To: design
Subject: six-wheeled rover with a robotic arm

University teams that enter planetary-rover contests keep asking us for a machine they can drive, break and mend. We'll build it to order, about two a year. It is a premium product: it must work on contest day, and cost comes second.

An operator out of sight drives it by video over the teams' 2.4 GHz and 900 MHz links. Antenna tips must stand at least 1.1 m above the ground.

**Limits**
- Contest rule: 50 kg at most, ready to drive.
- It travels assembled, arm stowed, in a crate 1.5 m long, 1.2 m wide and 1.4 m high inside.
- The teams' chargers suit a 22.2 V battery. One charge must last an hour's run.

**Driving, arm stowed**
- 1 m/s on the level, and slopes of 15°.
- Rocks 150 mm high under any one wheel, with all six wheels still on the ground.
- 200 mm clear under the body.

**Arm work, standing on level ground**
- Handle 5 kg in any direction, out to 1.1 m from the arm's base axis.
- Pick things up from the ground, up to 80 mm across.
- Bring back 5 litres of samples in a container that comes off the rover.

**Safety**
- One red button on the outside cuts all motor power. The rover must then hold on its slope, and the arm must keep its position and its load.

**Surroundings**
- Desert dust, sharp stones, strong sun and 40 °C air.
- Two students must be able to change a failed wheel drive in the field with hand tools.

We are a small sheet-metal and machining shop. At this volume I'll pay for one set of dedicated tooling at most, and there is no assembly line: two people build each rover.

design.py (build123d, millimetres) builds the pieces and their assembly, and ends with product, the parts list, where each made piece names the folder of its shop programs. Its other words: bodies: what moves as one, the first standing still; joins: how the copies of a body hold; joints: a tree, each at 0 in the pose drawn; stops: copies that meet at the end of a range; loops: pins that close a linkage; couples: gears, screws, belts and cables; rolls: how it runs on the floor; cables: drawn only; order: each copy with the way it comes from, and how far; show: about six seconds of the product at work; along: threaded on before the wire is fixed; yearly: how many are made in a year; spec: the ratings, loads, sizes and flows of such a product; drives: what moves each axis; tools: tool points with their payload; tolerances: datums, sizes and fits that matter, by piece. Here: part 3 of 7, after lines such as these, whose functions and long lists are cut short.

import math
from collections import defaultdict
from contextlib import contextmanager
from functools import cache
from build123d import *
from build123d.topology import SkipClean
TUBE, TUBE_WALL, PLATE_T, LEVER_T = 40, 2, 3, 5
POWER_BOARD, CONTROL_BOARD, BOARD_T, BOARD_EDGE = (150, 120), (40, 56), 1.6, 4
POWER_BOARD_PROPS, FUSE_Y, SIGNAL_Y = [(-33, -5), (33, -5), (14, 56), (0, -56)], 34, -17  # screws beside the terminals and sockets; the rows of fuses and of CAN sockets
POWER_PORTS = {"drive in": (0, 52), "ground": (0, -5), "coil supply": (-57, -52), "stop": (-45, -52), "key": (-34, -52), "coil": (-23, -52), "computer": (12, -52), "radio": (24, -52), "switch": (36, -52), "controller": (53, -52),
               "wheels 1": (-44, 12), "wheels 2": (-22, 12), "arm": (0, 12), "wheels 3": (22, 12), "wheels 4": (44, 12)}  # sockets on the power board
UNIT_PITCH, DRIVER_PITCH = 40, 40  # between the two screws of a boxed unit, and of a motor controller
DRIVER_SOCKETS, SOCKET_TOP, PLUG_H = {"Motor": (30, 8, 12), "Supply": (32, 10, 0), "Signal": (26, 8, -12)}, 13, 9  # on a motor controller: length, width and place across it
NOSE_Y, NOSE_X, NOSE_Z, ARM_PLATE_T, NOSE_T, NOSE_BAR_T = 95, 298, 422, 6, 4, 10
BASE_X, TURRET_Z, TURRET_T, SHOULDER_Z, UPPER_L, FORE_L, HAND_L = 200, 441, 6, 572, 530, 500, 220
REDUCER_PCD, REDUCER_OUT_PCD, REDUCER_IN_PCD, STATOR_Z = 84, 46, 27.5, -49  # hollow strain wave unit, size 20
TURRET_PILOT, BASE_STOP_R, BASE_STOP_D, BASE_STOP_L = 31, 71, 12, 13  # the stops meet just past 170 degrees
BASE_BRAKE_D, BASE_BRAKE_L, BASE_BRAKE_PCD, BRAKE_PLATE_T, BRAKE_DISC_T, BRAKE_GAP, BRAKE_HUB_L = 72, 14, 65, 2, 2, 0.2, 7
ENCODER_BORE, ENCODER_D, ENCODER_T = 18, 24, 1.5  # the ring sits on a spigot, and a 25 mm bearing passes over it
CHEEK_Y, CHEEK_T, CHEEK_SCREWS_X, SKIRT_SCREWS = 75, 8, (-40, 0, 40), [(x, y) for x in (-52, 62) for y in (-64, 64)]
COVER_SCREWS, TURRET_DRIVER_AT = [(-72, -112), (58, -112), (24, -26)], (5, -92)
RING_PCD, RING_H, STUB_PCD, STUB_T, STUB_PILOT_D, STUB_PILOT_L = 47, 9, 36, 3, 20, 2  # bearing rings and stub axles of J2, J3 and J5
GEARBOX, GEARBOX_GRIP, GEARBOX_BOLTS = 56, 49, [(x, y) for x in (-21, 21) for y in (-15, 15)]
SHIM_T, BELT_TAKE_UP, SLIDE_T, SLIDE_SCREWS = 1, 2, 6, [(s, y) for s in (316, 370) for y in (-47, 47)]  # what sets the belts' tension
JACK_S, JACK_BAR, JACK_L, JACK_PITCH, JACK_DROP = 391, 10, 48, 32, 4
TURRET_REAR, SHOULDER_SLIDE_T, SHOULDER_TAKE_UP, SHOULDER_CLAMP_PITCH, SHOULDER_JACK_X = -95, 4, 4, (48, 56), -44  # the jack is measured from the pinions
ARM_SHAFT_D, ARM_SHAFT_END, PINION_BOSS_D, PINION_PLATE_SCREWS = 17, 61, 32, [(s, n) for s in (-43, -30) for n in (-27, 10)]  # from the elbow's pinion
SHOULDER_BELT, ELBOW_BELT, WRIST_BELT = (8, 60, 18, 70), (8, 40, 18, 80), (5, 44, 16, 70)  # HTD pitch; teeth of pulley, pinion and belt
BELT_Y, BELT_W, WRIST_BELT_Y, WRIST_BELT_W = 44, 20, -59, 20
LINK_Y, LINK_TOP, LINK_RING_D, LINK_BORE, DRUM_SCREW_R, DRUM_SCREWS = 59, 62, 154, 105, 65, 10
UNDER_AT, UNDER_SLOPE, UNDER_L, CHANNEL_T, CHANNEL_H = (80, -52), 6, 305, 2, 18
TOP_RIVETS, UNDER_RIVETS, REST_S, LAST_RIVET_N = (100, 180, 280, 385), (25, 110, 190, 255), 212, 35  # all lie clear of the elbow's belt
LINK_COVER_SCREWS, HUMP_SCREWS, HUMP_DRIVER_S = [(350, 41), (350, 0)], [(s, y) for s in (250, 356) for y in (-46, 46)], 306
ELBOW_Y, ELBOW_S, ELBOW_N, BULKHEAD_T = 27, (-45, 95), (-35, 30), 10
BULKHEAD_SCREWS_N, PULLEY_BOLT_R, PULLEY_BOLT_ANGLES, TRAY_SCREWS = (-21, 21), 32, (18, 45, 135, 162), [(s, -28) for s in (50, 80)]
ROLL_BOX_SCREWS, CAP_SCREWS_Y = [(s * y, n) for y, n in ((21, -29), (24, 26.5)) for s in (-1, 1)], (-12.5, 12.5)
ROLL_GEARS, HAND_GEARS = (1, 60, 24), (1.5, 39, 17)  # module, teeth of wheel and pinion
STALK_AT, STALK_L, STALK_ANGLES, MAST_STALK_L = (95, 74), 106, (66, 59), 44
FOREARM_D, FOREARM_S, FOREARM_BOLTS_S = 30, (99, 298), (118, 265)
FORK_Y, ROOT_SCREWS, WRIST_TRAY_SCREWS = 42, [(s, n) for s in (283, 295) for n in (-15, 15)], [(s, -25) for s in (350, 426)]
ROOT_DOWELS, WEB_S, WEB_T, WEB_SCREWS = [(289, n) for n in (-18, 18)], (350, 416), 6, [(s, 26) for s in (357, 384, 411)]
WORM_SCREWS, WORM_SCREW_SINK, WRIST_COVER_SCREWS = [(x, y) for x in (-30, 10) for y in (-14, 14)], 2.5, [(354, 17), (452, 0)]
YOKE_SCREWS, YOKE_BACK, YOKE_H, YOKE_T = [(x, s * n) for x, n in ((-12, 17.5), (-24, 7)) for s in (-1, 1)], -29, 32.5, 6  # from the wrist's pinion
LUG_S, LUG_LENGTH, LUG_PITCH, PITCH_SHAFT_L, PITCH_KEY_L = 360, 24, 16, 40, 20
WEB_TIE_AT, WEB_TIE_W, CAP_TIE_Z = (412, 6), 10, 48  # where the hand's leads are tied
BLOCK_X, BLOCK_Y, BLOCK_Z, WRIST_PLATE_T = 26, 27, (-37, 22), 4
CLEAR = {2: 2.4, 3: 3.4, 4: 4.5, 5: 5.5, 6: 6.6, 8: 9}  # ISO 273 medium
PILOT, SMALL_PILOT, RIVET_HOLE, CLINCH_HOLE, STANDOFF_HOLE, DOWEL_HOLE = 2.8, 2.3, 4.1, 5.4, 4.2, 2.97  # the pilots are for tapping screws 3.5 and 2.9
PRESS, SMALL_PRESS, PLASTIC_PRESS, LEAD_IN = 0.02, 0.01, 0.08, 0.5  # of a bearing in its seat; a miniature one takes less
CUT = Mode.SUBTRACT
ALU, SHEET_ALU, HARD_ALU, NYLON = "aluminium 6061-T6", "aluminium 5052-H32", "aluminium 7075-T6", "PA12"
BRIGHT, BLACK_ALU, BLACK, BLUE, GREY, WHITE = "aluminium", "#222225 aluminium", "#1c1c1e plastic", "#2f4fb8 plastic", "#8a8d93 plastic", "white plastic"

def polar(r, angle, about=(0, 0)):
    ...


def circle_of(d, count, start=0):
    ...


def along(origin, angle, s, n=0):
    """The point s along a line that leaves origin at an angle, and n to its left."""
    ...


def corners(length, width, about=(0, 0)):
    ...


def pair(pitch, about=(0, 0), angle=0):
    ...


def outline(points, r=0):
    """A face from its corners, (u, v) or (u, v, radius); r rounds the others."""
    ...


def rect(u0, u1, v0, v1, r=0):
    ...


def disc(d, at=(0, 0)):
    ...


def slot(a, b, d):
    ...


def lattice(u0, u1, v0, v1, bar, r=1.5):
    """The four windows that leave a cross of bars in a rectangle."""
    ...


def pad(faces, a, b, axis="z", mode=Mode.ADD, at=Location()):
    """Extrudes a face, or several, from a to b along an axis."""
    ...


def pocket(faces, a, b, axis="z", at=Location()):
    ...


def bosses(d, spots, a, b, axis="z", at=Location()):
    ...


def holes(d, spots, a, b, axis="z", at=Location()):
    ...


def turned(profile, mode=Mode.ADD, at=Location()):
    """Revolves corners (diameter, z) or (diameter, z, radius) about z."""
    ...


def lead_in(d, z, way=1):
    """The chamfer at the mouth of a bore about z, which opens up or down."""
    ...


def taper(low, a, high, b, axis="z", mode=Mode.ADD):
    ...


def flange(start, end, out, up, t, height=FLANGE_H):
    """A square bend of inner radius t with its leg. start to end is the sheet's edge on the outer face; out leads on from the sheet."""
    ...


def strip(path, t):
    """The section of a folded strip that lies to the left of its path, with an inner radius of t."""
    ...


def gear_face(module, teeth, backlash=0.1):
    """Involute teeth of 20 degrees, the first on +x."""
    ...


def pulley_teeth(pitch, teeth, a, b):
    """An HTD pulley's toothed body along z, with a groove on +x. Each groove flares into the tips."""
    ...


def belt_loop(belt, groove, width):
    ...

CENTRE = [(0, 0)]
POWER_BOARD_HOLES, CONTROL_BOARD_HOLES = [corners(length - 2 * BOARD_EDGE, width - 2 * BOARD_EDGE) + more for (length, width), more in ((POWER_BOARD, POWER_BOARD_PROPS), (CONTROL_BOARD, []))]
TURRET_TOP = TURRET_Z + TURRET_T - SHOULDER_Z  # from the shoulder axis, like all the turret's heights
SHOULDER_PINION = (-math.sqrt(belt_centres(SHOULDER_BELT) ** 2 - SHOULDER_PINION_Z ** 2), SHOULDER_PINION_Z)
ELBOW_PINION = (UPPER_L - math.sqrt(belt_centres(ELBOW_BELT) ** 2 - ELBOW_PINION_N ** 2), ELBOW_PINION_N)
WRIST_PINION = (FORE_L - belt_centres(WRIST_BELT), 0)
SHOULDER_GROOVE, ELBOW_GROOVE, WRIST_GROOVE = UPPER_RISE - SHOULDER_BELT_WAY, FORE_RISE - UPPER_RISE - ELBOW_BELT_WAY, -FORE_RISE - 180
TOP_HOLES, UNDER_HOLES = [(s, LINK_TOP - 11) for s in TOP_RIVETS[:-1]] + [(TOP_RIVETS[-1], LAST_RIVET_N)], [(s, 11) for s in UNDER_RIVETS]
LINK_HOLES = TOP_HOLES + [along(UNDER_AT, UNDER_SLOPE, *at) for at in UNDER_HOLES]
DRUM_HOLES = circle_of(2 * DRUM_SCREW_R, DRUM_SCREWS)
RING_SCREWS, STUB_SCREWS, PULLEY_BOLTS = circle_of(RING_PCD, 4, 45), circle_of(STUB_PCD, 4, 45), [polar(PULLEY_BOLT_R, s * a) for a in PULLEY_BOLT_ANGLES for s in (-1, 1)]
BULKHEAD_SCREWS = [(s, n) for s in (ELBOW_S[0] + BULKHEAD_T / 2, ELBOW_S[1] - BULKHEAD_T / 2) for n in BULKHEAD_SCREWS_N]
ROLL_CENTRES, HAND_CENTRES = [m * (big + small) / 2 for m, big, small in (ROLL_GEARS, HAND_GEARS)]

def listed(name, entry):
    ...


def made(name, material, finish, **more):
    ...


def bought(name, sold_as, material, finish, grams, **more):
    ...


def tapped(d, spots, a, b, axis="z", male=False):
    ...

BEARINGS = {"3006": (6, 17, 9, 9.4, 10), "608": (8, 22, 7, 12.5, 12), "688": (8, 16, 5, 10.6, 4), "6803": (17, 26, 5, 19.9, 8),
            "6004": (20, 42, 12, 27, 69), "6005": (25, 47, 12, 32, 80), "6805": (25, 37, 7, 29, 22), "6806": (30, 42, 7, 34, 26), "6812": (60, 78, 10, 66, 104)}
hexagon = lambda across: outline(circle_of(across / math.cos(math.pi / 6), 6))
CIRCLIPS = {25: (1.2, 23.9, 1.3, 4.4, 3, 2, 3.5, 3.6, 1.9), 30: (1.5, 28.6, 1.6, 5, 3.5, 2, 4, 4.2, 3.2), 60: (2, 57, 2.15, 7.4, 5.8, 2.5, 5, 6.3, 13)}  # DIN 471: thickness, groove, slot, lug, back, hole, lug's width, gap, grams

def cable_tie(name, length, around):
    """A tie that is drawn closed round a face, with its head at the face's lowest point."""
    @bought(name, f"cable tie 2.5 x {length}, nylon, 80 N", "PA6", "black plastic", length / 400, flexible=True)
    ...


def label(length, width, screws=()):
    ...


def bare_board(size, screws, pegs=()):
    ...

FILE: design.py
@made("Power board", "FR4", "green")
def make_power_board():
    return bare_board(POWER_BOARD, POWER_BOARD_HOLES, [(x, FUSE_Y) for name, (x, _) in POWER_PORTS.items() if name.startswith(("wheels", "arm"))])


@made("Controller board", "FR4", "green")
def make_controller_board():
    return bare_board(CONTROL_BOARD, CONTROL_BOARD_HOLES)


# ---------------------------------------------------------------- J1: heights run from the top of the arm plate

REDUCER, BASE_MOTOR = "strain wave reducer, hollow unit 20, 100 to 1, 40 N m, bore 21", "frameless torque motor 60 x 10, bore 33, 0.5 N m, 24 V, Hall sensors"
BASE_BRAKE = "spring-applied hollow shaft brake 72 x 14, 0.6 N m, coil 12 V 6 W, with end plate, floating disc and splined hub, gap set by its maker"
REDUCER_OUT_Z, REDUCER_IN_Z, HOUSING_FOOT = TURRET_Z - NOSE_Z, -31.5, -56
BRAKE_FOOT, BRAKE_SCREWS, PILOT_TOP = HOUSING_FOOT - BASE_BRAKE_L, circle_of(BASE_BRAKE_PCD, 4, 15), REDUCER_OUT_Z + TURRET_T - 1


@bought("Base reducer housing", REDUCER, "alloy steel", "grey steel", 938)
def make_base_reducer_housing():
    with BuildPart() as p:
        turned([(27, -25.5), (73, -25.5), (74, -25), (74, 0), (95, 0), (95, 8), (74, 8), (74, 18), (62.9, 18), (62.9, 2), (27, 2)])
        holes(3.5, circle_of(REDUCER_PCD, 12), 0, 8)
    return p.part


@bought("Base reducer output", REDUCER, "bearing steel", "bright steel", 276, threads=tapped(4, circle_of(REDUCER_OUT_PCD, 8, 22.5), REDUCER_OUT_Z, REDUCER_OUT_Z - 7))
def make_base_reducer_output():
    with BuildPart() as p:
        turned([(27, 2.3), (62, 2.3), (62, REDUCER_OUT_Z), (27, REDUCER_OUT_Z)])
        holes(4, circle_of(REDUCER_OUT_PCD, 8, 22.5), REDUCER_OUT_Z - 7, REDUCER_OUT_Z)
        holes(TURRET_PILOT, CENTRE, REDUCER_OUT_Z - 2, REDUCER_OUT_Z)
    return p.part


@bought("Base reducer input", REDUCER, "alloy steel", "bright steel", 120, threads=tapped(3, circle_of(REDUCER_IN_PCD, 6), REDUCER_IN_Z, REDUCER_IN_Z + 4.5))
def make_base_reducer_input():
    with BuildPart() as p:
        turned([(21, REDUCER_IN_Z), (34, REDUCER_IN_Z), (34, -25.9), (26, -25.9), (26, REDUCER_OUT_Z + 1), (21, REDUCER_OUT_Z + 1)])
        holes(3, circle_of(REDUCER_IN_PCD, 6), REDUCER_IN_Z, REDUCER_IN_Z + 4.5)
    return p.part


@bought("Base stator", BASE_MOTOR, "laminated silicon steel, copper", "copper", 130)
def make_base_stator():
    with BuildPart() as p:
        turned([(42, -4.5), (56, -4.5), (56, 0), (59.96, 0), (59.96, 10), (56, 10), (56, 14.5), (42, 14.5)])
    return p.part


@bought("Base rotor", BASE_MOTOR, "steel ring with neodymium magnets", "nickel", 45)
def make_base_rotor():
    with BuildPart() as p:
        turned([(33, 0), (40.8, 0), (40.8, 10), (33, 10)])
    return p.part


@made("Rotor hub", ALU, BRIGHT)
def make_rotor_hub():
    low, seat = HOUSING_FOOT, STATOR_Z + 10
    with BuildPart() as p:
        turned([(21, low), (32, low), (32.95, low + 0.5), (32.95, seat), (38, seat), (38, REDUCER_IN_Z + 2), (34.05, REDUCER_IN_Z + 2), (34.05, REDUCER_IN_Z), (21, REDUCER_IN_Z)])
        holes(CLEAR[3], circle_of(REDUCER_IN_PCD, 6), low, REDUCER_IN_Z)
    return p.part


@made("Base motor housing", ALU, BLACK_ALU)
def make_base_motor_housing():
    t, low = -ARM_PLATE_T, HOUSING_FOOT
    with BuildPart() as p:
        turned([(57, low), (BASE_BRAKE_D - 1, low), (BASE_BRAKE_D, low + 0.5), (BASE_BRAKE_D, -34.5), (79, -31), (79, t - 8), (95, t - 8), (95, t), (75, t), (74.1, t - 0.5), (74.1, -28), (60, -35), (60, STATOR_Z), (57, STATOR_Z)])
        holes(3, circle_of(REDUCER_PCD, 12), t - 8, t)
        holes(3, BRAKE_SCREWS, low, low + 6)
        holes(5, [(0, STATOR_Z - 3)], -45, -25, "x")  # motor leads
    return p.part


@bought("Base brake", BASE_BRAKE, "steel, copper", "black steel", 175, threads=tapped(3, RING_SCREWS, BRAKE_FOOT, BRAKE_FOOT + 6))
def make_base_brake():
    """Holds 60 N m at the turret without power. Its springs press the disc against its own end plate, so that neither its gap nor their thrust reaches the reducer."""
    top, plate = HOUSING_FOOT, HOUSING_FOOT - BRAKE_PLATE_T
    room = plate - BRAKE_DISC_T - BRAKE_GAP
    with BuildPart() as p:
        turned([(37, BRAKE_FOOT), (BASE_BRAKE_D, BRAKE_FOOT), (BASE_BRAKE_D, top), (56.9, top), (56.9, top + 1), (52, top + 1), (52, top), (37, top), (37, plate), (52, plate), (52, room), (37, room)])
        holes(CLEAR[3], BRAKE_SCREWS, BRAKE_FOOT, top)
        holes(3, RING_SCREWS, BRAKE_FOOT, BRAKE_FOOT + 6)
    return p.part


def spline(play=0):
    return [disc(33 + 2 * play), *(Rot(0, 0, 60 * k) * rect(15, 18 + play, -2.5 - play, 2.5 + play) for k in range(6))]


@bought("Base brake disc", BASE_BRAKE, "steel with friction linings", "steel", 14)
def make_base_brake_disc():  # slides on the hub's spline, 2 mm either way
    top = HOUSING_FOOT - BRAKE_PLATE_T - BRAKE_GAP / 2
    with BuildPart() as p:
        bosses(50, CENTRE, top - BRAKE_DISC_T, top)
        pocket(spline(0.04), top - BRAKE_DISC_T, top)
    return p.part

@bought("Base brake hub", BASE_BRAKE, "steel", "steel", 27)
def make_base_brake_hub():
    low = HOUSING_FOOT - BRAKE_HUB_L
    with BuildPart() as p:
        pad(spline(), low, HOUSING_FOOT)
        holes(21, CENTRE, low, HOUSING_FOOT)
        holes(CLEAR[3], circle_of(REDUCER_IN_PCD, 6), low, HOUSING_FOOT)
    return p.part


def encoder_seat(z, way=1):
    """The corners of the spigot that centres an encoder ring, on a shaft with a 16 mm bore that ends at z."""
    return [(ENCODER_BORE - 0.02, z), (ENCODER_BORE - 0.02, z + way * ENCODER_T), (16, z + way * ENCODER_T)]


@made("Turret pilot", ALU, BRIGHT)
def make_turret_pilot():
    """Sits in the recess of the reducer's output, centres the turret and carries the cable tube; both stay behind when the turret is lifted off."""
    low, roof, d = REDUCER_OUT_Z - 2, REDUCER_OUT_Z + 1.5, TURRET_PILOT - 0.03
    with BuildPart() as p:
        turned([(27, low), (d, low), (d, PILOT_TOP - LEAD_IN), (d - 1, PILOT_TOP), (19 - PRESS, PILOT_TOP), (19 - PRESS, roof), (27, roof)])
    return p.part


@made("Cable tube", ALU, BRIGHT)
def make_cable_tube():
    """Pressed into the pilot up to its collar, which sets the encoder's gap."""
    low, top = BRAKE_FOOT + 2, PILOT_TOP + 1
    with BuildPart() as p:
        turned([*encoder_seat(low, -1)[::-1], (18.8, low), (18.8, PILOT_TOP - 5), (19, PILOT_TOP - 4), (19, PILOT_TOP), (23, PILOT_TOP), (23, top), (18, top), (16, top - 1)])
    return p.part


ENCODER = f"magnetic ring encoder, absolute 18 bit, ring {ENCODER_BORE} x {ENCODER_D}, 5 V"


@bought("Encoder ring", ENCODER, "steel", "black steel", 2.3)
def make_encoder_ring():
    with BuildPart() as p:
        turned([(ENCODER_BORE, 0), (ENCODER_D, 0), (ENCODER_D, ENCODER_T), (ENCODER_BORE, ENCODER_T)])
        chamfer(p.edges().filter_by(GeomType.CIRCLE).group_by(SortBy.RADIUS)[0], 0.4)
    return p.part


@bought("Encoder reader", ENCODER, "FR4, potted", BLACK, 9)
def make_encoder_reader():
    with BuildPart() as p:
        turned([(18, 0), (55, 0), (55, 3), (18, 3)])
        holes(CLEAR[3], RING_SCREWS, 0, 3)
    return p.part


# ---------------------------------------------------------------- turret: heights run from the shoulder axis

TURRET_PLATE = rect(TURRET_REAR, 100, -CHEEK_Y - CHEEK_T - 4, CHEEK_Y + CHEEK_T + 4, 12)
SHOULDER_MOUNT, SHOULDER_CLAMPS = [[(SHOULDER_PINION[0] + x, y) for x, y in where] for where in (GEARBOX_BOLTS, corners(*SHOULDER_CLAMP_PITCH))]
CHEEK_CABLE_AT = (45, -92)


@made("Turret plate", ALU, BRIGHT)
def make_turret_plate():
    with BuildPart() as p:
        pad(TURRET_PLATE, 0, TURRET_T)
        holes(TURRET_PILOT, CENTRE, 0, TURRET_T)
        holes(6, [(BASE_STOP_R, 0)], 0, TURRET_T)
        holes(CLEAR[4], circle_of(REDUCER_OUT_PCD, 8, 22.5) + [(x, s * (CHEEK_Y + CHEEK_T / 2)) for x in CHEEK_SCREWS_X for s in (-1, 1)], 0, TURRET_T)
        holes(5, SHOULDER_CLAMPS, 0, TURRET_T)
        pocket([slot(*pair(2 * SHOULDER_TAKE_UP, at), 6) for at in SHOULDER_MOUNT], 0, TURRET_T)  # the tips of the motor's screws run in these, under the slide
        holes(3.8, SKIRT_SCREWS, 0, TURRET_T)
    return p.part


@made("Shoulder slide", "stainless steel 304", "stainless steel")
def make_shoulder_slide():
    """Carries the shoulder's motor. Its jack draws it back in its slots, which takes up 3.8 mm of both belts, and four screws then clamp it."""
    (l, w), tail = [pitch / 2 for pitch in SHOULDER_CLAMP_PITCH], SHOULDER_JACK_X - 7
    half = [(tail, -JACK_L / 2, 3), (-l - 10, -JACK_L / 2, 2), (-l - 10, -w - 7, 4), (l + 10, -w - 7, 4), (l + 10, 7 - w, 2), (GEARBOX / 2, 12 - w, 2)]
    with BuildPart() as p:
        pad(outline(half + [(x, -y, r) for x, y, r in half[::-1]]), 0, SHOULDER_SLIDE_T)
        pocket([rect(-12, 12, -20, 20, 4), *(slot(*pair(2 * SHOULDER_TAKE_UP, at), CLEAR[5]) for at in corners(*SHOULDER_CLAMP_PITCH))], 0, SHOULDER_SLIDE_T)
        holes(5, GEARBOX_BOLTS, 0, SHOULDER_SLIDE_T)
        holes(CLEAR[5], pair(JACK_PITCH, (SHOULDER_JACK_X, 0), 90), 0, SHOULDER_SLIDE_T)
    return p.part


@made("Turret skirt", NYLON, BLACK)
def make_turret_skirt():
    h = TURRET_Z - NOSE_Z - 1
    with BuildPart() as p:
        turned([(184, -h), (190, -h), (190, 0), (176, 0), (176, -2), (186, -2), (186, 2 - h), (184, 2 - h)])
        for x, y in SKIRT_SCREWS:
            pad(slot((x, y), polar(90, math.degrees(math.atan2(y, x))) if math.hypot(x, y) < 88 else (x + 0.5, y), 9), -13, 0)
        holes(PILOT, SKIRT_SCREWS, -13, 0)
        holes(10, [(x, s * (CHEEK_Y + CHEEK_T / 2)) for x in CHEEK_SCREWS_X for s in (-1, 1)], -4, 0)
    return p.part


CHEEK_EDGE = [(-84, TURRET_TOP), (70, TURRET_TOP), (70, -88, 12), (2, 66, 29), (-84, -62, 12)]


@made("Turret cheek", ALU, BRIGHT)
def make_turret_cheek():
    with BuildPart() as p:
        pad(outline(CHEEK_EDGE), 0, CHEEK_T)
        pocket(outline([(-62, -106), (-22, -106), (-22, -42), (-42, -42), (-66, -72)], 6), 0, CHEEK_T)
        pocket(outline([(-4, -70), (52, -70), (39, -42), (-4, -42)], 6), 0, CHEEK_T)
        holes(38.2, CENTRE, 0, CHEEK_T)
        holes(22, [CHEEK_CABLE_AT], 0, CHEEK_T)
        holes(CLEAR[3], RING_SCREWS, 0, CHEEK_T)
        holes(3, COVER_SCREWS + pair(DRIVER_PITCH, TURRET_DRIVER_AT), 0, CHEEK_T)
        holes(4, [(x, CHEEK_T / 2) for x in CHEEK_SCREWS_X], TURRET_TOP, TURRET_TOP + 11, "y")
    return p.part


def turret_cover(s):
    """The blue cover on that side, with its back on y = 0."""
    edge = lambda g: outline([(-87 + g, TURRET_TOP + g, 3), (73 - g, TURRET_TOP + g, 3), (73 - g, -87, 12), (2, 72 - 2 * g, 32 - g), (-87 + g, -61, 12)])
    pad(edge(0), 0, s * 9, "y")
    taper(edge(0), s * 9, edge(5), s * 15, "y")
    pocket(edge(5), 0, s * 8.5, "y")
    taper(edge(5), s * 8.5, edge(8), s * 13.4, "y", CUT)


def cover_screws(s):
    bosses(10, COVER_SCREWS, 0, s * 14, "y")
    holes(CLEAR[3], COVER_SCREWS, 0, s * 15, "y")
    holes(6.4, COVER_SCREWS, s * 12, s * 30, "y")


@made("Turret cover left", NYLON, BLUE)
def make_turret_cover_left():
    with BuildPart() as p:
        turret_cover(1)
        holes(57, CENTRE, 0, 4, "y")
        cover_screws(1)
    return p.part


@made("Turret cover right", NYLON, BLUE)
def make_turret_cover_right():
    low = TURRET_TOP
    bulge = lambda rear, front, foot, top, across, down: outline([(rear, foot), (front, foot), (front, top - down), (front - across, top), (rear, top)], 3)  # its cut corner follows the cover's edge
    with BuildPart() as room:
        taper(bulge(-27, 57, low + 7, -47, 11, 24), -13, bulge(-20, 50, low + 7, -63, 5, 11), -25.4, "y")
        holes(10, COVER_SCREWS, 0, -27, "y")  # the front screw keeps its boss
    with BuildPart() as p:
        turret_cover(-1)
        taper(bulge(-30, 60, low + 3, -42, 12, 27), -14, bulge(-22, 52, low + 5, -62, 5, 11), -27, "y")  # over the shoulder's controller
        taper(rect(-82, -28, low + 3, -62, 3), -14, rect(-78, -34, low + 5, -78, 3), -21, "y")
        taper(disc(50), -14, disc(44), -22, "y")  # over the encoder
        add(room.part, mode=CUT)
        holes(57, CENTRE, 0, -6, "y")
        holes(40, CENTRE, -6, -20, "y")
        cover_screws(-1)
    return p.part


ARM_MOTOR = "right-angle brushless gear motor 24 V 120 W, 200 to 1, 15 rpm, 35 N m, peak 50, Hall sensors, through shaft 17 for 1200 N across each end at 44 from the middle, spring-applied brake 0.5 N m with a 12 V coil"
ARM_MOTOR_L = 178


@bought("Arm gear motor", ARM_MOTOR, "aluminium, steel", "black steel", 950)
def make_arm_gear_motor():
    h = GEARBOX / 2
    with BuildPart() as p:
        pad(rect(-h, h, -h, h, 4), -23, 23, "y")
        bosses(38, CENTRE, h, 76, "x")
        bosses(44, CENTRE, 76, ARM_MOTOR_L - 25, "x")
        holes(CLEAR[5], GEARBOX_BOLTS, -h, h)
        holes(10.5, GEARBOX_BOLTS, GEARBOX_GRIP - h, h)
        holes(ARM_SHAFT_D + 0.1, CENTRE, -23, 23, "y")
    return p.part


@bought("Arm brake", ARM_MOTOR, "steel", "black steel", 150)
def make_arm_brake():
    with BuildPart() as p:
        turned([(0, ARM_MOTOR_L - 25), (42, ARM_MOTOR_L - 25), (42, ARM_MOTOR_L - 6), (30, ARM_MOTOR_L + 4), (0, ARM_MOTOR_L + 4)], at=Rot(0, 90, 0))
    return p.part


@bought("Arm gear motor shaft", ARM_MOTOR, "steel", "steel", 220)
def make_arm_gear_motor_shaft():  # without a step; at the shoulder's peak each end carries 1015 N, which bends it with 45 MPa; with its keys
    d, end = ARM_SHAFT_D - 0.02, ARM_SHAFT_END
    with BuildPart() as p:
        turned([(0, -end), (d - 1, -end), (d, LEAD_IN - end), (d, end - LEAD_IN), (d - 1, end), (0, end)])
        for s in (-1, 1):
            pad(rect(4, ARM_SHAFT_D / 2 + 2, -2.49, 2.49), s * (BELT_Y - BELT_W / 2), s * (BELT_Y + BELT_W / 2 - 2))
    return p.part


@bought("Belt pinion", "timing pulley HTD 8M, 18 teeth, 20 mm belt, two flanges, bore 17 with keyway", "aluminium", BRIGHT, 94, threads=tapped(5, [(0, 28.5)], -16, -ARM_SHAFT_D / 2, "x"))
def make_belt_pinion():
    a, b = BELT_Y - BELT_W / 2 - 0.5, BELT_Y + BELT_W / 2 + 0.5
    with BuildPart() as p:
        pulley_teeth(SHOULDER_BELT[0], SHOULDER_BELT[2], a, b)
        bosses(50, CENTRE, a - 1.5, a)
        bosses(50, CENTRE, b, b + 1.5)
        bosses(32, CENTRE, 24, a)
        holes(ARM_SHAFT_D, CENTRE, 24, b + 2)
        pocket(rect(0, ARM_SHAFT_D / 2 + 2.3, -2.5, 2.5), 24, b + 2)  # DIN 6885 keyway 5
        holes(5, [(0, 28.5)], -16, -6, "x")
    return p.part


@bought("Shoulder belt", "high-torque timing belt HTD 8M, 20 wide, endless, 560 long, 70 teeth, working pull 1400 N, from a matched pair", "rubber", "black rubber", 62, flexible=True)
def make_shoulder_belt():
    return belt_loop(SHOULDER_BELT, SHOULDER_GROOVE, BELT_W)


@bought("Elbow belt", "high-performance timing belt HTD 8M with carbon cords, 20 wide, endless, 640 long, 80 teeth, working pull 2700 N", "rubber", "black rubber", 70, flexible=True)
def make_elbow_belt():  # the elbow's peak of 105 N m pulls 2060 N
    return belt_loop(ELBOW_BELT, ELBOW_GROOVE, BELT_W)


@bought("Wrist belt", "high-torque timing belt HTD 5M, 20 wide, endless, 350 long, 70 teeth, working pull 600 N", "rubber", "#6b5f52 rubber", 24, flexible=True)
def make_wrist_belt():  # the wrist's peak of 19 N m pulls 540 N
    return belt_loop(WRIST_BELT, WRIST_GROOVE, WRIST_BELT_W)


@made("Bearing ring", ALU, BLACK_ALU)
def make_bearing_ring():
    with BuildPart() as p:  # z = 0 lies on the plate; seat for a 6805 bearing
        turned([(37.6, -RING_H), (55, -RING_H), (56, 0.5 - RING_H), (56, 0), (38, 0), (38, 2), (34.5, 2), (34.5, -2), (37 - PRESS, -2), (37 - PRESS, 0.3 - RING_H)])
        holes(3, RING_SCREWS, -RING_H, 0)
    return p.part


@made("Shoulder shaft", HARD_ALU, "#3a3a3c aluminium")
def make_shoulder_shaft():
    end = CHEEK_Y + CHEEK_T - 2
    with BuildPart() as p:
        turned([(16, -end), (24, -end), (24.98, 0.5 - end), (24.98, end - 0.5), (24, end), *encoder_seat(end)])
    return p.part


# ---------------------------------------------------------------- upper link: x runs from the shoulder to the elbow

DRUM_HUB_Y, DRUM_END = 27, CHEEK_Y - RING_H - SHIM_T  # shims make up the width between the cheeks


@made("Shoulder drum", NYLON, BLACK)
def make_shoulder_drum():
    a, b = BELT_Y - BELT_W / 2 - 0.5, BELT_Y + BELT_W / 2 + 0.5
    with BuildPart() as p:
        pulley_teeth(*SHOULDER_BELT[:2], a, b)
        bosses(158, CENTRE, a - 2, a)
        bosses(158, CENTRE, b, LINK_Y)
        holes(138, CENTRE, a + 0.5, LINK_Y)
        bosses(11, DRUM_HOLES, a, LINK_Y)
        pad([Rot(0, 0, 360 * k / DRUM_SCREWS) * rect(15, 70, -1.2, 1.2) for k in range(DRUM_SCREWS)], a, LINK_Y - 1)
        turned([(0, DRUM_HUB_Y - 5), (40, DRUM_HUB_Y - 5), (40, a), (34, a + 4), (34, LINK_Y), (29, LINK_Y + 1), (29, DRUM_END), (0, DRUM_END)])
        turned([(100, LINK_Y - 5), (LINK_BORE - 0.2, LINK_Y - 5), (LINK_BORE - 0.2, LINK_Y + 2), (LINK_BORE - 1.2, LINK_Y + 2.5), (100, LINK_Y + 2.5)])  # its pilot in the link's side
        holes(25, CENTRE, 0, CHEEK_Y)  # reamed after sintering
        holes(PILOT, DRUM_HOLES, LINK_Y - 16, LINK_Y)
        holes(6, [(0, DRUM_HUB_Y)], -20, 20, "y")
    return p.part


def under(s, n=0):
    return along(UNDER_AT, UNDER_SLOPE, s, n)


PINION_PLATE_T, PINION_BOSS_H, PINION_PLATE_MOUNT = 2, PLATE_T + 0.6, [(ELBOW_PINION[0] + s, ELBOW_PINION[1] + n) for s, n in PINION_PLATE_SCREWS]


@made("Pinion plate", ALU, BRIGHT)
def make_pinion_plate():
    """Holds the 6803 bearing outside the elbow's pinion, which takes 1290 N of the belt's 2060. z = 0 lies on the link's side."""
    (back, low), _, _, (front, high) = PINION_PLATE_SCREWS
    r, (_, outside, width, *_) = PINION_BOSS_D / 2 + 1, BEARINGS["6803"]
    with BuildPart() as p:
        pad(outline([(back - 7, low - 7, 5), (front + 9, low - 7, 8), (r, -12, 15), (r, r, r - 1), (back - 7, high + 7, 5)]), -PINION_PLATE_T, 0)
        bosses(PINION_BOSS_D, CENTRE, 0, PINION_BOSS_H)
        holes(outside - PRESS, CENTRE, -PINION_PLATE_T, width - PINION_PLATE_T)
        lead_in(outside - PRESS, -PINION_PLATE_T, -1)
        holes(outside - 2, CENTRE, 0, PINION_BOSS_H)
        holes(CLINCH_HOLE, PINION_PLATE_SCREWS, -PINION_PLATE_T, 0)
    return p.part


@made("Link side", ALU, "#b5aea6 aluminium")
def make_link_side():
    with BuildPart() as p:
        pad([disc(LINK_RING_D), disc(80, (UPPER_L, 0)),
             outline([(30, LINK_TOP), (388, LINK_TOP), (392, 70, 3), (408, 70, 3), (420, 59, 5), (500, 47, 30), (UPPER_L + 18, 35), (UPPER_L, -40), (440, -35, 20), (*under(UNDER_L + 2), 10), under(-30)])], 0, PLATE_T)
        holes(LINK_BORE, CENTRE, 0, PLATE_T)
        pocket([outline([(a, 40), (b, 40), (b, under(b - UNDER_AT[0], 22)[1]), (a, under(a - UNDER_AT[0], 22)[1])], 8) for a, b in ((92, 200), (216, 276))], 0, PLATE_T)
        pocket(slot(*pair(2 * BELT_TAKE_UP, ELBOW_PINION), PINION_BOSS_D + 0.2), 0, PLATE_T)  # the pinion plate slides with the motor
        pocket([slot(*pair(2 * BELT_TAKE_UP, at), CLEAR[4]) for at in PINION_PLATE_MOUNT], 0, PLATE_T)
        holes(CLEAR[3], [(UPPER_L + x, z) for x, z in circle_of(66, 4)], 0, PLATE_T)
        holes(3.8, DRUM_HOLES, 0, PLATE_T)
        holes(RIVET_HOLE, LINK_HOLES, 0, PLATE_T)
        holes(PILOT, LINK_COVER_SCREWS, 0, PLATE_T)
        holes(38.2, [(UPPER_L, 0)], 0, PLATE_T)
        holes(CLEAR[3], [(UPPER_L + x, z) for x, z in RING_SCREWS], 0, PLATE_T)
        holes(14, [(452, 19)], 0, PLATE_T)
        holes(3, pair(10, (400, 63)), 0, PLATE_T)
    return p.part


ELBOW_MOUNT = [(ELBOW_PINION[0] + x, y) for x, y in GEARBOX_BOLTS]
HUMP_HOLES, JACK_SCREWS = pair(48, (256, 0), 90), pair(JACK_PITCH, (JACK_S, 0), 90)


def flange_holes(where):
    """The left link side is riveted on; the right one is screwed, and comes off for the elbow's belt."""
    holes(RIVET_HOLE, where, 0, LINK_Y, "y")
    holes(CLINCH_HOLE, where, -LINK_Y, 0, "y")


@made("Top truss", SHEET_ALU, BRIGHT)
def make_top_truss():
    t, y, z = CHANNEL_T, LINK_Y - 2 * CHANNEL_T, (LINK_TOP - CHANNEL_T, LINK_TOP)
    a, b = TOP_RIVETS[0] - 14, TOP_RIVETS[-1] + 12
    with BuildPart() as p:
        pad(rect(a, b, -y, y), *z)
        for s in (-1, 1):
            flange((a, s * y, LINK_TOP), (b, s * y, LINK_TOP), (0, s, 0), (0, 0, -1), t, CHANNEL_H)
            pad(outline([(b - 24, z[1] - CHANNEL_H), (b - 24, LAST_RIVET_N - 8, 4), (b, LAST_RIVET_N - 8, 4), (b, z[1] - CHANNEL_H)]), s * LINK_Y, s * (LINK_Y - t), "y")
        pocket(lattice(98, 226, -42, 42, 9), *z)
        flange_holes(TOP_HOLES)
        pocket([slot(*pair(2 * BELT_TAKE_UP, at), CLEAR[6]) for at in SLIDE_SCREWS], *z)
        holes(CLEAR[5], JACK_SCREWS, *z)
        holes(SMALL_PILOT, pair(DRIVER_PITCH, (HUMP_DRIVER_S, 0)), *z)
        holes(PILOT, HUMP_SCREWS, *z)
        holes(16, HUMP_HOLES, *z)
    return p.part


@made("Motor slide", ALU, BRIGHT)
def make_motor_slide():
    """Carries the elbow's motor under the top truss, and slides in its slots to tension the belt."""
    (a, y), _, (b, _), _ = SLIDE_SCREWS
    half = [(ELBOW_PINION[0] - 27, -19, 3), (a - 8, -25, 3), (a - 8, y - 6, 5), (a + 10, y - 6, 3), (a + 16, -28, 4), (b - 10, -28, 4), (b - 7, y - 6, 3), (b + 8, y - 6, 5), (b + 8, -26, 8), (b - 8, -14, 8)]
    with BuildPart() as p:
        pad(outline(half + [(s, -v, r) for s, v, r in half[::-1]]), 0, SLIDE_T)
        holes(5, ELBOW_MOUNT, 0, SLIDE_T)
        holes(6, SLIDE_SCREWS, 0, SLIDE_T)
        pocket(slot(*pair(2 * BELT_TAKE_UP, (HUMP_DRIVER_S + DRIVER_PITCH / 2, 0)), 6), 0, SLIDE_T)  # clears a screw of the controller
    return p.part


@made("Jack block", ALU, BRIGHT)
def make_jack_block():
    """Its screw pushes a motor's slide back to tension the belts of the shoulder or the elbow, and keeps it there."""
    h = JACK_BAR / 2
    with BuildPart() as p:
        pad(rect(-h, h, -JACK_BAR, 0), -JACK_L / 2, JACK_L / 2, "y")
        holes(5, pair(JACK_PITCH, angle=90), -JACK_BAR, 0)
        holes(4, [(0, -JACK_DROP)], -h, h, "x")
    return p.part


@cache
def jack_screw(length):
    @listed(f"Hexagon bolt M4x{length}", {"bought": f"ISO4017 M4x{length}", "finish": "stainless steel"})
    def make():  # threaded up to its head
        with BuildPart() as p:
            pad(hexagon(7), 0, 2.8)
            bosses(4, CENTRE, -length, 0)
        return p.part
    return make


@made("Under truss", SHEET_ALU, BRIGHT)
def make_under_truss():
    t, y, tail = CHANNEL_T, LINK_Y - 2 * CHANNEL_T, Pos(-8, 0, 0) * Rot(0, -28, 0)
    with BuildPart() as p:
        pad(strip([polar(31, 208, (-8, 0)), (-8, 0), (0.5, 0)], t), -46, 46, "y")
        pad(rect(0, UNDER_L, -y, y), 0, t)
        for s in (-1, 1):
            flange((5, s * y, 0), (UNDER_L, s * y, 0), (0, s, 0), (0, 0, 1), t, CHANNEL_H)
        pocket([w for a, b in ((46, 152), (166, REST_S + 4), (REST_S + 16, 288)) for w in lattice(a, b, -42, 42, 9)], 0, t)
        pocket(lattice(-27, -6, -38, 38, 4, 1), 0, t, at=tail)
        flange_holes(UNDER_HOLES)
        holes(PILOT, pair(96, (REST_S, 0), 90), 0, t)
        holes(3.2, [(s, k * v) for s, v in ((159, 36), (159, 44), (30, 46)) for k in (-1, 1)], 0, t)
    return p.part


@made("Forearm rest", NYLON, BLACK)
def make_forearm_rest():
    with BuildPart() as p:
        pad(outline([(-55, 0), (55, 0), (55, -7), (40, -7), (22, -20), (26, -46), (15, -46), (0, -32, 14), (-15, -46), (-26, -46), (-22, -20), (-40, -7), (-55, -7)]), -11, 11, "x")
        holes(3.8, pair(96, angle=90), -7, 0)
    return p.part


LINK_COVER_SEAM, LINK_COVER_H, LINK_COVER_GAP = 232, 8, (-13, 40)


def link_cover(s):
    edge = lambda g: outline([(34 + g, LINK_TOP - 3.5 - g), (358 - g, LINK_TOP - 3.5 - g), (358 - g, under(278, 3.5 + g)[1]), under(-14 + g, 3.5 + g), (57 + g, -22)], 2)
    with BuildPart() as p:
        pad(edge(0), 0, s * (LINK_COVER_H - 2), "y")
        taper(edge(0), s * (LINK_COVER_H - 2), edge(2), s * LINK_COVER_H, "y")
        pocket(edge(1.6), 0, s * (LINK_COVER_H - 2.2), "y")
        holes(LINK_BORE + 5, CENTRE, 0, s * LINK_COVER_H, "y")
        pocket(rect(30, 60, *LINK_COVER_GAP), 0, s * (LINK_COVER_H - 2.2), "y")  # the rim ends square on both sides of the drum's bore
        bosses(10, DRUM_HOLES[:2] + LINK_COVER_SCREWS, 0, s * (LINK_COVER_H - 1), "y")
        holes(3.8, DRUM_HOLES[:2] + LINK_COVER_SCREWS, 0, s * LINK_COVER_H, "y")
        holes(7.2, DRUM_HOLES[:2] + LINK_COVER_SCREWS, s * (LINK_COVER_H - 3), s * LINK_COVER_H, "y")
        pocket(rect(LINK_COVER_SEAM - 0.5, LINK_COVER_SEAM + 0.5, -60, 70), s * (LINK_COVER_H - 0.8), s * LINK_COVER_H, "y")
        pocket(rect(354, 360, 5.5, 28.5), 0, s * (LINK_COVER_H - 1.5), "y")  # the cables come out here
    return p.part


@made("Link cover right", NYLON, BLACK)
def make_link_cover_right():
    return link_cover(-1)


@made("Link cover left", NYLON, BLACK)
def make_link_cover_left():
    return link_cover(1)


@made("Link name plate", "ABS", WHITE)
def make_link_name_plate():
    return label(96, 50)


@made("Link panel", "ABS", "#1f2440 plastic")
def make_link_panel():
    return label(120, 64)


@made("Link hump", NYLON, BLACK)
def make_link_hump():
    with BuildPart() as p:
        taper(rect(236, 372, -40, 40, 6), 0, rect(266, 346, -32, 32, 6), 48)
        bosses(12, HUMP_SCREWS, 0, 4)
        pad([rect(s - 6, s + 6, -46, 46) for s, _ in HUMP_SCREWS[::2]], 0, 4)
        taper(rect(238, 370, -38.4, 38.4, 5), 0, rect(267, 345, -30.6, 30.6, 5), 46.4, mode=CUT)
        holes(3.8, HUMP_SCREWS, 0, 4)
    return p.part


# ---------------------------------------------------------------- elbow and forearm: x runs from the elbow to the wrist

def stub_axle(shoulder, end, bore=16):
    """A hollow axle for a 6805 bearing, which a DIN 471 circlip 25 keeps on; z = 0 is the face of its flange, which has a pilot."""
    _, groove, slot_w, *_ = CIRCLIPS[25]
    pilot, clip = STUB_PILOT_D - 0.02, shoulder + BEARINGS["6805"][2]
    turned([(bore, -STUB_PILOT_L), (pilot - 1, -STUB_PILOT_L), (pilot, LEAD_IN - STUB_PILOT_L), (pilot, 0), (44, 0), (44, STUB_T), (29, STUB_T), (29, shoulder), (24.98, shoulder),
            (24.98, clip), (groove, clip), (groove, clip + slot_w), (24.98, clip + slot_w), (24.98, end - 0.5), (24, end), *(encoder_seat(end) if bore == 16 else [(bore, end)])])
    holes(CLEAR[3], STUB_SCREWS, 0, STUB_T)


ELBOW_AXLE_SHOULDER, WRIST_AXLE_SHOULDER = LINK_Y - RING_H - ELBOW_Y - PLATE_T, FORK_Y - RING_H - BLOCK_Y


@made("Elbow axle", HARD_ALU, BRIGHT)
def make_elbow_axle():
    with BuildPart() as p:
        stub_axle(ELBOW_AXLE_SHOULDER, LINK_Y - 2 - ELBOW_Y)
    return p.part


@made("Elbow side", ALU, "#b5aea6 aluminium")
def make_elbow_side():
    with BuildPart() as p:
        pad(rect(*ELBOW_S, *ELBOW_N, 2), 0, PLATE_T)
        holes(STUB_PILOT_D, CENTRE, 0, PLATE_T)
        holes(3, STUB_SCREWS, 0, PLATE_T)
        holes(CLEAR[4], BULKHEAD_SCREWS, 0, PLATE_T)
        holes(4.1, PULLEY_BOLTS, 0, PLATE_T)
        holes(3.2, TRAY_SCREWS, 0, PLATE_T)
    return p.part


def bulkhead(edge):
    """Across the forearm, with the seat for a 6805 bearing open to the top."""
    pad(edge, 0, BULKHEAD_T)
    holes(33, CENTRE, 0, BULKHEAD_T)
    holes(37 - PRESS, CENTRE, BULKHEAD_T - 7, BULKHEAD_T)
    lead_in(37 - PRESS, BULKHEAD_T)
    for s in (-1, 1):
        holes(4, [(n, BULKHEAD_T / 2) for n in BULKHEAD_SCREWS_N], s * ELBOW_Y, s * (ELBOW_Y - 11), "x")


@made("Front bulkhead", ALU, BRIGHT)
def make_front_bulkhead():
    with BuildPart() as p:
        bulkhead(rect(-ELBOW_Y, ELBOW_Y, *ELBOW_N))
        holes(4, [(y, BULKHEAD_T / 2) for y in CAP_SCREWS_Y], ELBOW_N[1] - 10, ELBOW_N[1], "y")
    return p.part


ROLL_MOTOR_PCD = 26


@made("Rear bulkhead", ALU, BRIGHT)
def make_rear_bulkhead():
    half = [(ELBOW_Y, ELBOW_N[0], 0), (ELBOW_Y, ELBOW_N[1], 0), (17, ELBOW_N[1], 6), (17, ROLL_CENTRES + 17, 16)]
    with BuildPart() as p:
        bulkhead(outline(half + [(-y, n, r) for y, n, r in half[::-1]]))
        holes(16, [(0, ROLL_CENTRES)], 0, BULKHEAD_T)
        holes(CLEAR[3], [(x, ROLL_CENTRES + y) for x, y in circle_of(ROLL_MOTOR_PCD, 4, 45)], 0, BULKHEAD_T)
        holes(3, ROLL_BOX_SCREWS, 0, BULKHEAD_T)
    return p.part


@made("Elbow pulley", NYLON, BLACK)
def make_elbow_pulley():
    back, a, b = ELBOW_Y + PLATE_T, BELT_Y - BELT_W / 2 - 0.5, BELT_Y + BELT_W / 2 + 0.5
    with BuildPart() as p:
        pulley_teeth(*ELBOW_BELT[:2], a, b)
        bosses(107, CENTRE, a - 1.2, a)
        bosses(107, CENTRE, b, b + 1.4)
        bosses(76, CENTRE, back, a)
        pocket(rect(-60, ELBOW_S[0] + 0.5, -60, 60), back, a + 0.3)  # room for the roll box
        holes(84, CENTRE, back + 10, b + 2)
        holes(44.2, CENTRE, back, b)
        holes(8 - PLASTIC_PRESS, PULLEY_BOLTS, back, b)  # for steel sleeves, which the bolts clamp to the plate
    return p.part


def gear_motor(d, length, pilot, pcd, thread, count, shaft):
    """A planetary gear motor with its face on z = 0 and its body below."""
    with BuildPart() as p:
        turned([(0, -length), (d - 2, -length), (d, 1 - length), (d, 10 - length), (d - 1, 10 - length), (d - 1, -0.42 * length), (d, -0.42 * length), (d, 0), (pilot, 0), (pilot, 2), (shaft + 0.1, 2), (shaft + 0.1, -10), (0, -10)])
        holes(thread, circle_of(pcd, count, 180 / count), -6, 0)
    return p.part


def keyed_shaft(d, length, key, end=1):
    """An output shaft with a DIN 6885 key 2 x 2 toward +x, which stops short of its end."""
    with BuildPart() as p:
        bosses(d - 0.02, CENTRE, -9.9, length)
        pad(rect(0, d / 2 + 0.8, -0.99, 0.99), length - end - key, length - end)
    return p.part


def keyed_bore(d, a, b):
    holes(d, CENTRE, a, b)
    pocket(rect(0, d / 2 + 1, -1, 1), a, b)


ROLL_MOTOR = "brushless planetary gear motor 32 mm, 24 V 30 W, 28 rpm, 5.5 N m, peak 8, encoder, spring-applied brake 0.1 N m with a 12 V coil"


@bought("Roll motor", ROLL_MOTOR, "steel", "#2a2a2c steel", 360, threads=tapped(3, circle_of(ROLL_MOTOR_PCD, 4, 45), 0, -6))
def make_roll_motor():
    return gear_motor(32, 104, 15.9, ROLL_MOTOR_PCD, 3, 4, 8)


@bought("Roll motor shaft", ROLL_MOTOR, "steel", "steel", 15)
def make_roll_motor_shaft():
    return keyed_shaft(8, 31, 18, 9)


GEAR_W = 10


@made("Roll pinion", "stainless steel 303", "stainless steel")
def make_roll_pinion():
    with BuildPart() as p:
        pad(gear_face(ROLL_GEARS[0], ROLL_GEARS[2]), 0, GEAR_W)
        bosses(14, CENTRE, -10, 0)
        bosses(12, CENTRE, GEAR_W, GEAR_W + 1)  # bears on the 608 bearing that carries the shaft's end
        keyed_bore(8, -10, GEAR_W + 1)
    return p.part


@made("Roll gear", HARD_ALU, BRIGHT)
def make_roll_gear():
    with BuildPart() as p:
        pad(gear_face(*ROLL_GEARS[:2]), 0, GEAR_W)
        bosses(29, CENTRE, -3, 0)
        bosses(33, CENTRE, GEAR_W, GEAR_W + 10)
        holes(25, CENTRE, -3, GEAR_W + 10)
        holes(CLEAR[4], [(0, GEAR_W + 5)], -17, 17, "x")
    return p.part


ROLL_GEAR_S = ELBOW_S[0] - 3
SPINDLE_END, PINION_BEARING_S = ROLL_GEAR_S - GEAR_W - 12, ROLL_GEAR_S - GEAR_W - 1


@made("Roll spindle", HARD_ALU, BRIGHT)
def make_roll_spindle():
    collar, nose = ELBOW_S[1], FOREARM_S[0] + 38
    with BuildPart() as p:
        turned([*encoder_seat(SPINDLE_END, -1)[::-1], (24, SPINDLE_END), (24.98, SPINDLE_END + 0.5), (24.98, collar), (29, collar), (29, FOREARM_S[0]), (25.9, FOREARM_S[0]), (25.9, nose - 0.5), (25, nose), (16, nose)])
        holes(4, [(0, ROLL_GEAR_S - GEAR_W - 5), (0, FOREARM_BOLTS_S[0])], -14, 14, "x")
    return p.part


@made("Roll box", NYLON, BLACK)
def make_roll_box():
    face, back, y, reader = ELBOW_S[0], -98, 33.5, SPINDLE_END - 5
    with BuildPart() as p:
        pad(rect(-y, y, ELBOW_N[0], 33, 4), back + 5, face, "x")
        taper(rect(4 - y, y - 4, ELBOW_N[0] + 4, 29, 4), back, rect(-y, y, ELBOW_N[0], 33, 4), back + 5, "x")
        pad(slot((0, 20), (0, ROLL_CENTRES), 36), -69, face, "x")
        pocket(rect(1.6 - y, y - 1.6, ELBOW_N[0] + 1.6, 31.6, 3), back + 6, face, "x")
        pocket(slot((0, 20), (0, ROLL_CENTRES), 33), -67.4, face, "x")
        pocket(rect(-27, 27, -29, 27, 3), back + 1.6, back + 6, "x")
        bosses(34, [(0, ROLL_CENTRES)], -68, PINION_BEARING_S, "x")
        holes(56, CENTRE, -68, PINION_BEARING_S, "x")  # the reader goes in here
        holes(22 - PLASTIC_PRESS, [(0, ROLL_CENTRES)], PINION_BEARING_S - 7, PINION_BEARING_S, "x")  # seat of the 608 bearing
        holes(18, [(0, ROLL_CENTRES)], -67.4, PINION_BEARING_S, "x")
        bosses(7, RING_SCREWS, back, reader, "x")
        holes(SMALL_PILOT, RING_SCREWS, reader - 8, reader, "x")
        bosses(7.4, ROLL_BOX_SCREWS, back + 2, face, "x")
        holes(CLEAR[3], ROLL_BOX_SCREWS, back, face, "x")
        holes(6, ROLL_BOX_SCREWS, back, face - 24, "x")
        holes(14, CENTRE, back, back + 2, "x")
    return p.part


CAP_CABLE_AT = (-22.5, 41)

@made("Elbow cap", NYLON, BLACK)
def make_elbow_cap():
    low, y, s = ELBOW_N[1], ELBOW_Y + PLATE_T, ELBOW_S[1] - BULKHEAD_T / 2
    with BuildPart() as p:
        pad(outline([(14, low), (14, 56), (24, 64), (104, 64), (124, 52), (124, 36), (112, low)]), -y, y, "y")
        chamfer(p.edges().filter_by(Axis.Y, reverse=True).filter_by(lambda e: e.center().Z > 52), 2.5)
        pocket(rect(12, 80, low, 60), 2 - y + 2, y - 4, "y")
        pocket(rect(100, 119, low + 5, 50), 2 - y, y - 2, "y")
        pocket(rect(102, 110, low, low + 6), 2 - y, y - 2, "y")
        pocket(slot(CAP_CABLE_AT, (CAP_CABLE_AT[0], CAP_CABLE_AT[1] + 8), 9), 80, 125, "x")
        pocket([rect(x - 7, x + 7, 48, 59, 1) for x in (86, 104)], -y, 0.8 - y, "y")
        pad(slot((STALK_AT[0] - 2, 62), STALK_AT, 16), 0, 8, "y")
        holes(CLEAR[4], [STALK_AT], 0, 8, "y")
        holes(CLEAR[4], [(s, v) for v in CAP_SCREWS_Y], low, 64)
        holes(8.2, [(s, v) for v in CAP_SCREWS_Y], low + 5, 64)
    return p.part


TRAY_FLOOR, TRAY_SEAT, TRAY_DRIVER_S = -67, -64, 57


@made("Elbow tray", NYLON, BLACK)
def make_elbow_tray():
    top, y = ELBOW_N[0], ELBOW_Y + PLATE_T
    with BuildPart() as p:
        pad(outline([(29, top), (85, top), (85, TRAY_FLOOR + 3), (80, TRAY_FLOOR - 2), (34, TRAY_FLOOR - 2), (29, TRAY_FLOOR + 3)]), -y, y, "y")
        pocket(outline([(31, top), (83, top), (83, TRAY_FLOOR + 4), (79, TRAY_FLOOR), (35, TRAY_FLOOR), (31, TRAY_FLOOR + 4)]), 4.5 - y, y - 4.5, "y")
        for s in (-1, 1):
            pad([rect(x - 4, x + 4, top - 4, n + 4) for x, n in TRAY_SCREWS], s * ELBOW_Y, s * (ELBOW_Y - 8), "y")
            holes(SMALL_PILOT, TRAY_SCREWS, s * ELBOW_Y, s * (ELBOW_Y - 8), "y")
        holes(8, [(DRIVER_SOCKETS["Signal"][2], -45)], 29, 31, "x")
        bosses(7, pair(DRIVER_PITCH, (TRAY_DRIVER_S, 0)), TRAY_FLOOR - 5, TRAY_SEAT)
        holes(SMALL_PILOT, pair(DRIVER_PITCH, (TRAY_DRIVER_S, 0)), TRAY_FLOOR - 5, TRAY_SEAT)
    return p.part


HUB_S, HUB_N, HUB_T = (-12, 18), (-33, -17), 10


@bought("USB hub", "USB hub module, three ports, bus powered, 30 x 16 x 10", "FR4, potted", BLACK, 8)
def make_usb_hub():
    with BuildPart() as p:
        pad(rect(*HUB_S, *HUB_N, 2), ELBOW_Y - HUB_T, ELBOW_Y, "y")
    return p.part


@made("Forearm tube", ALU, BLACK_ALU)
def make_forearm_tube():
    with BuildPart() as p:
        turned([(FOREARM_D - 4, FOREARM_S[0]), (FOREARM_D, FOREARM_S[0]), (FOREARM_D, FOREARM_S[1]), (FOREARM_D - 4, FOREARM_S[1])])
        holes(CLEAR[4], [(0, s) for s in FOREARM_BOLTS_S], -FOREARM_D, FOREARM_D, "x")
    return p.part


# ---------------------------------------------------------------- wrist

@made("Wrist root", NYLON, BLACK)
def make_wrist_root():
    with BuildPart() as p:
        pad(rect(275, 340, -24, 24, 3), -FORK_Y, FORK_Y, "y")
        pad(rect(-20, 20, -20, 20, 14), 255, 275, "x")
        holes(FOREARM_D + 0.2, CENTRE, 255, FOREARM_S[1], "x")
        holes(22, CENTRE, FOREARM_S[1], 303, "x")
        pocket(rect(302, 340, -24, 22), -FORK_Y, FORK_Y - 2, "y")
        holes(CLEAR[4], [(FOREARM_BOLTS_S[1], 0)], -20, 20, "y")
        holes(12, [(FOREARM_BOLTS_S[1], 0)], 18, 20, "y")
        for s in (-1, 1):
            holes(PILOT, ROOT_SCREWS, s * FORK_Y, s * (FORK_Y - 15), "y")
            holes(4 - PLASTIC_PRESS, ROOT_DOWELS, s * FORK_Y, s * (FORK_Y - 13), "y")
            pocket(rect(278, 306, -8, 8, 2), s * 19, s * (FORK_Y - 2), "y")  # runs out square into the motor's bay
    return p.part


YOKE_MOUNT, LUG_SCREWS = [(WRIST_PINION[0] + x, n) for x, n in YOKE_SCREWS], pair(LUG_PITCH, (LUG_S, 0), 90)


@made("Fork plate", ALU, "#b5aea6 aluminium")
def make_fork_plate():
    with BuildPart() as p:
        pad(outline([(276, -23, 3), (335, -23), (343, -31, 4), (FORE_L + 31, -31, 30.5), (FORE_L + 31, 30, 30.5), (350, 30, 6), (335, 23), (276, 23, 3)]), 0, PLATE_T)
        holes(38.2, [(FORE_L, 0)], 0, PLATE_T)
        holes(CLEAR[3], [(FORE_L + x, n) for x, n in RING_SCREWS], 0, PLATE_T)
        pocket(slot(*pair(2 * BELT_TAKE_UP, WRIST_PINION), 14), 0, PLATE_T)
        pocket([slot(*pair(2 * BELT_TAKE_UP, at), CLEAR[4]) for at in YOKE_MOUNT], 0, PLATE_T)  # the pitch drive slides to tension the belt
        holes(3.8, ROOT_SCREWS, 0, PLATE_T)
        holes(4, ROOT_DOWELS, 0, PLATE_T)
        holes(CLEAR[3], WEB_SCREWS + LUG_SCREWS, 0, PLATE_T)
        holes(3.2, WRIST_TRAY_SCREWS, 0, PLATE_T)
        holes(3, WRIST_COVER_SCREWS, 0, PLATE_T)
    return p.part


@made("Fork web", ALU, "#b5aea6 aluminium")
def make_fork_web():
    """Ties the fork's plates into a channel, so that they don't sway when the forearm is rolled."""
    with BuildPart() as p:
        pad(rect(*WEB_S, -FORK_Y, FORK_Y), 0, WEB_T)
        pocket(rect(WEB_S[0] + 12, WEB_S[1] - 8, -26, 32, 6), 0, WEB_T)  # the cables pass here
        holes(CLEAR[3], pair(WEB_TIE_W + 1, WEB_TIE_AT, 90), 0, WEB_T)
        for s in (-1, 1):
            holes(3, [(x, WEB_T / 2) for x, _ in WEB_SCREWS], s * FORK_Y, s * (FORK_Y - 8), "y")
    return p.part


make_web_tie = cable_tie("Web tie", 100, outline([(-WEB_TIE_W / 2, 0), (WEB_TIE_W / 2, 0), (WEB_TIE_W / 2, -WEB_T - 4, 2), (-WEB_TIE_W / 2, -WEB_T - 4, 2)]))

WRIST_MOTOR = "self-locking worm gear motor 24 V 35 W, 31 rpm, 5 N m, peak 7.5, 58 x 40, shaft 8 x 40 with keyway, encoder"


@bought("Pitch motor", WRIST_MOTOR, "zinc, steel", "zinc steel", 340, threads=tapped(4, WORM_SCREWS, 0, 8, "y"))
def make_pitch_motor():  # its face lies on y = 0
    with BuildPart() as p:
        pad(rect(-41, 17, -20, 20, 4), 0, 34, "y")
        bosses(31, [(17, -4)], -98, -41, "x")
        holes(8.1, CENTRE, 0, 10, "y")
        holes(4, WORM_SCREWS, 0, 8, "y")
    return p.part


PINION_HALF, PINION_Z = WRIST_BELT_W / 2 + 1.5, SLIDE_T - FORK_Y - WRIST_BELT_Y  # the pinion's middle, from the motor's face
KEY_SEAT = slot((0, PINION_Z - PITCH_KEY_L / 2 + 1), (0, PINION_Z + PITCH_KEY_L / 2 - 1), 2)


@bought("Pitch motor shaft", WRIST_MOTOR, "steel", "steel", 19)
def make_pitch_motor_shaft():
    with BuildPart() as p:
        turned([(0, -9.9), (7.98, -9.9), (7.98, PITCH_SHAFT_L - LEAD_IN), (7, PITCH_SHAFT_L), (0, PITCH_SHAFT_L)])
        pocket(KEY_SEAT, 2.8, 4, "x")
    return p.part


@bought("Pitch key", f"parallel key DIN 6885 A 2 x 2 x {PITCH_KEY_L}", "steel C45", "bright steel", 0.6)
def make_pitch_key():
    with BuildPart() as p:
        pad(KEY_SEAT, 2.8, 4.8, "x")
    return p.part


@bought("Wrist pinion", "toothed belt pulley 16-5M-20 with two flanges, no hub, bored 8 with keyway", "aluminium", BRIGHT, 25)
def make_wrist_pinion():
    h = PINION_HALF
    with BuildPart() as p:
        pulley_teeth(WRIST_BELT[0], WRIST_BELT[2], 1 - h, h - 1)
        bosses(29, CENTRE, -h, 1 - h)
        bosses(29, CENTRE, h - 1, h)
        keyed_bore(8, -h, h)
    return p.part


@made("Pitch slide", ALU, BRIGHT)
def make_pitch_slide():
    """Carries the pitch motor inside the fork, and the inner of the two 688 bearings that keep the belt's pull off its gearbox."""
    _, outside, width, *_ = BEARINGS["688"]
    with BuildPart() as p:
        pad(rect(-36, 17, -22, 22, 5), 0, SLIDE_T)
        holes(outside - 2, CENTRE, 0, SLIDE_T)
        holes(outside - SMALL_PRESS, CENTRE, SLIDE_T - width, SLIDE_T)
        lead_in(outside - SMALL_PRESS, SLIDE_T)
        holes(CLEAR[4], WORM_SCREWS, 0, SLIDE_T)
        holes(8, WORM_SCREWS, SLIDE_T - WORM_SCREW_SINK, SLIDE_T)
        holes(4, YOKE_SCREWS, 0, SLIDE_T)
    return p.part


YOKE_LEG_X, YOKE_BORE = -6, 31


def yoke_edge(g=0, travel=0):
    """The yoke's outline, grown by g and drawn out by its travel."""
    half = [(YOKE_BACK - g - travel, -12.5 - g, 4), (-17 - g / 2 - travel, -22.5 - g, 5), (YOKE_LEG_X + 2 + g / 2 + travel, -22.5 - g, 3), (12 + g + travel, -7 - g / 2, 8)]
    return outline(half + [(x, -n, r) for x, n, r in half[::-1]])


@made("Pinion yoke", ALU, BRIGHT)
def make_pinion_yoke():
    """Reaches round the back of the wrist's pinion with the outer 688 bearing. Its four screws stand clear of the belt, and clamp it and the pitch slide to the fork plate."""
    (_, outside, width, *_), under = BEARINGS["688"], YOKE_H - YOKE_T
    with BuildPart() as p:
        pad(yoke_edge(), 0, YOKE_H)
        pocket([rect(YOKE_LEG_X, 20, -30, 30), disc(YOKE_BORE)], 0, under)
        holes(outside - SMALL_PRESS, CENTRE, under, under + width)
        lead_in(outside - SMALL_PRESS, under, -1)
        holes(outside - 2, CENTRE, under, YOKE_H)
        holes(CLEAR[4], YOKE_SCREWS, 0, YOKE_H)
        holes(4, [(0, JACK_BAR / 2)], YOKE_BACK, YOKE_BACK + 11, "x")
    return p.part
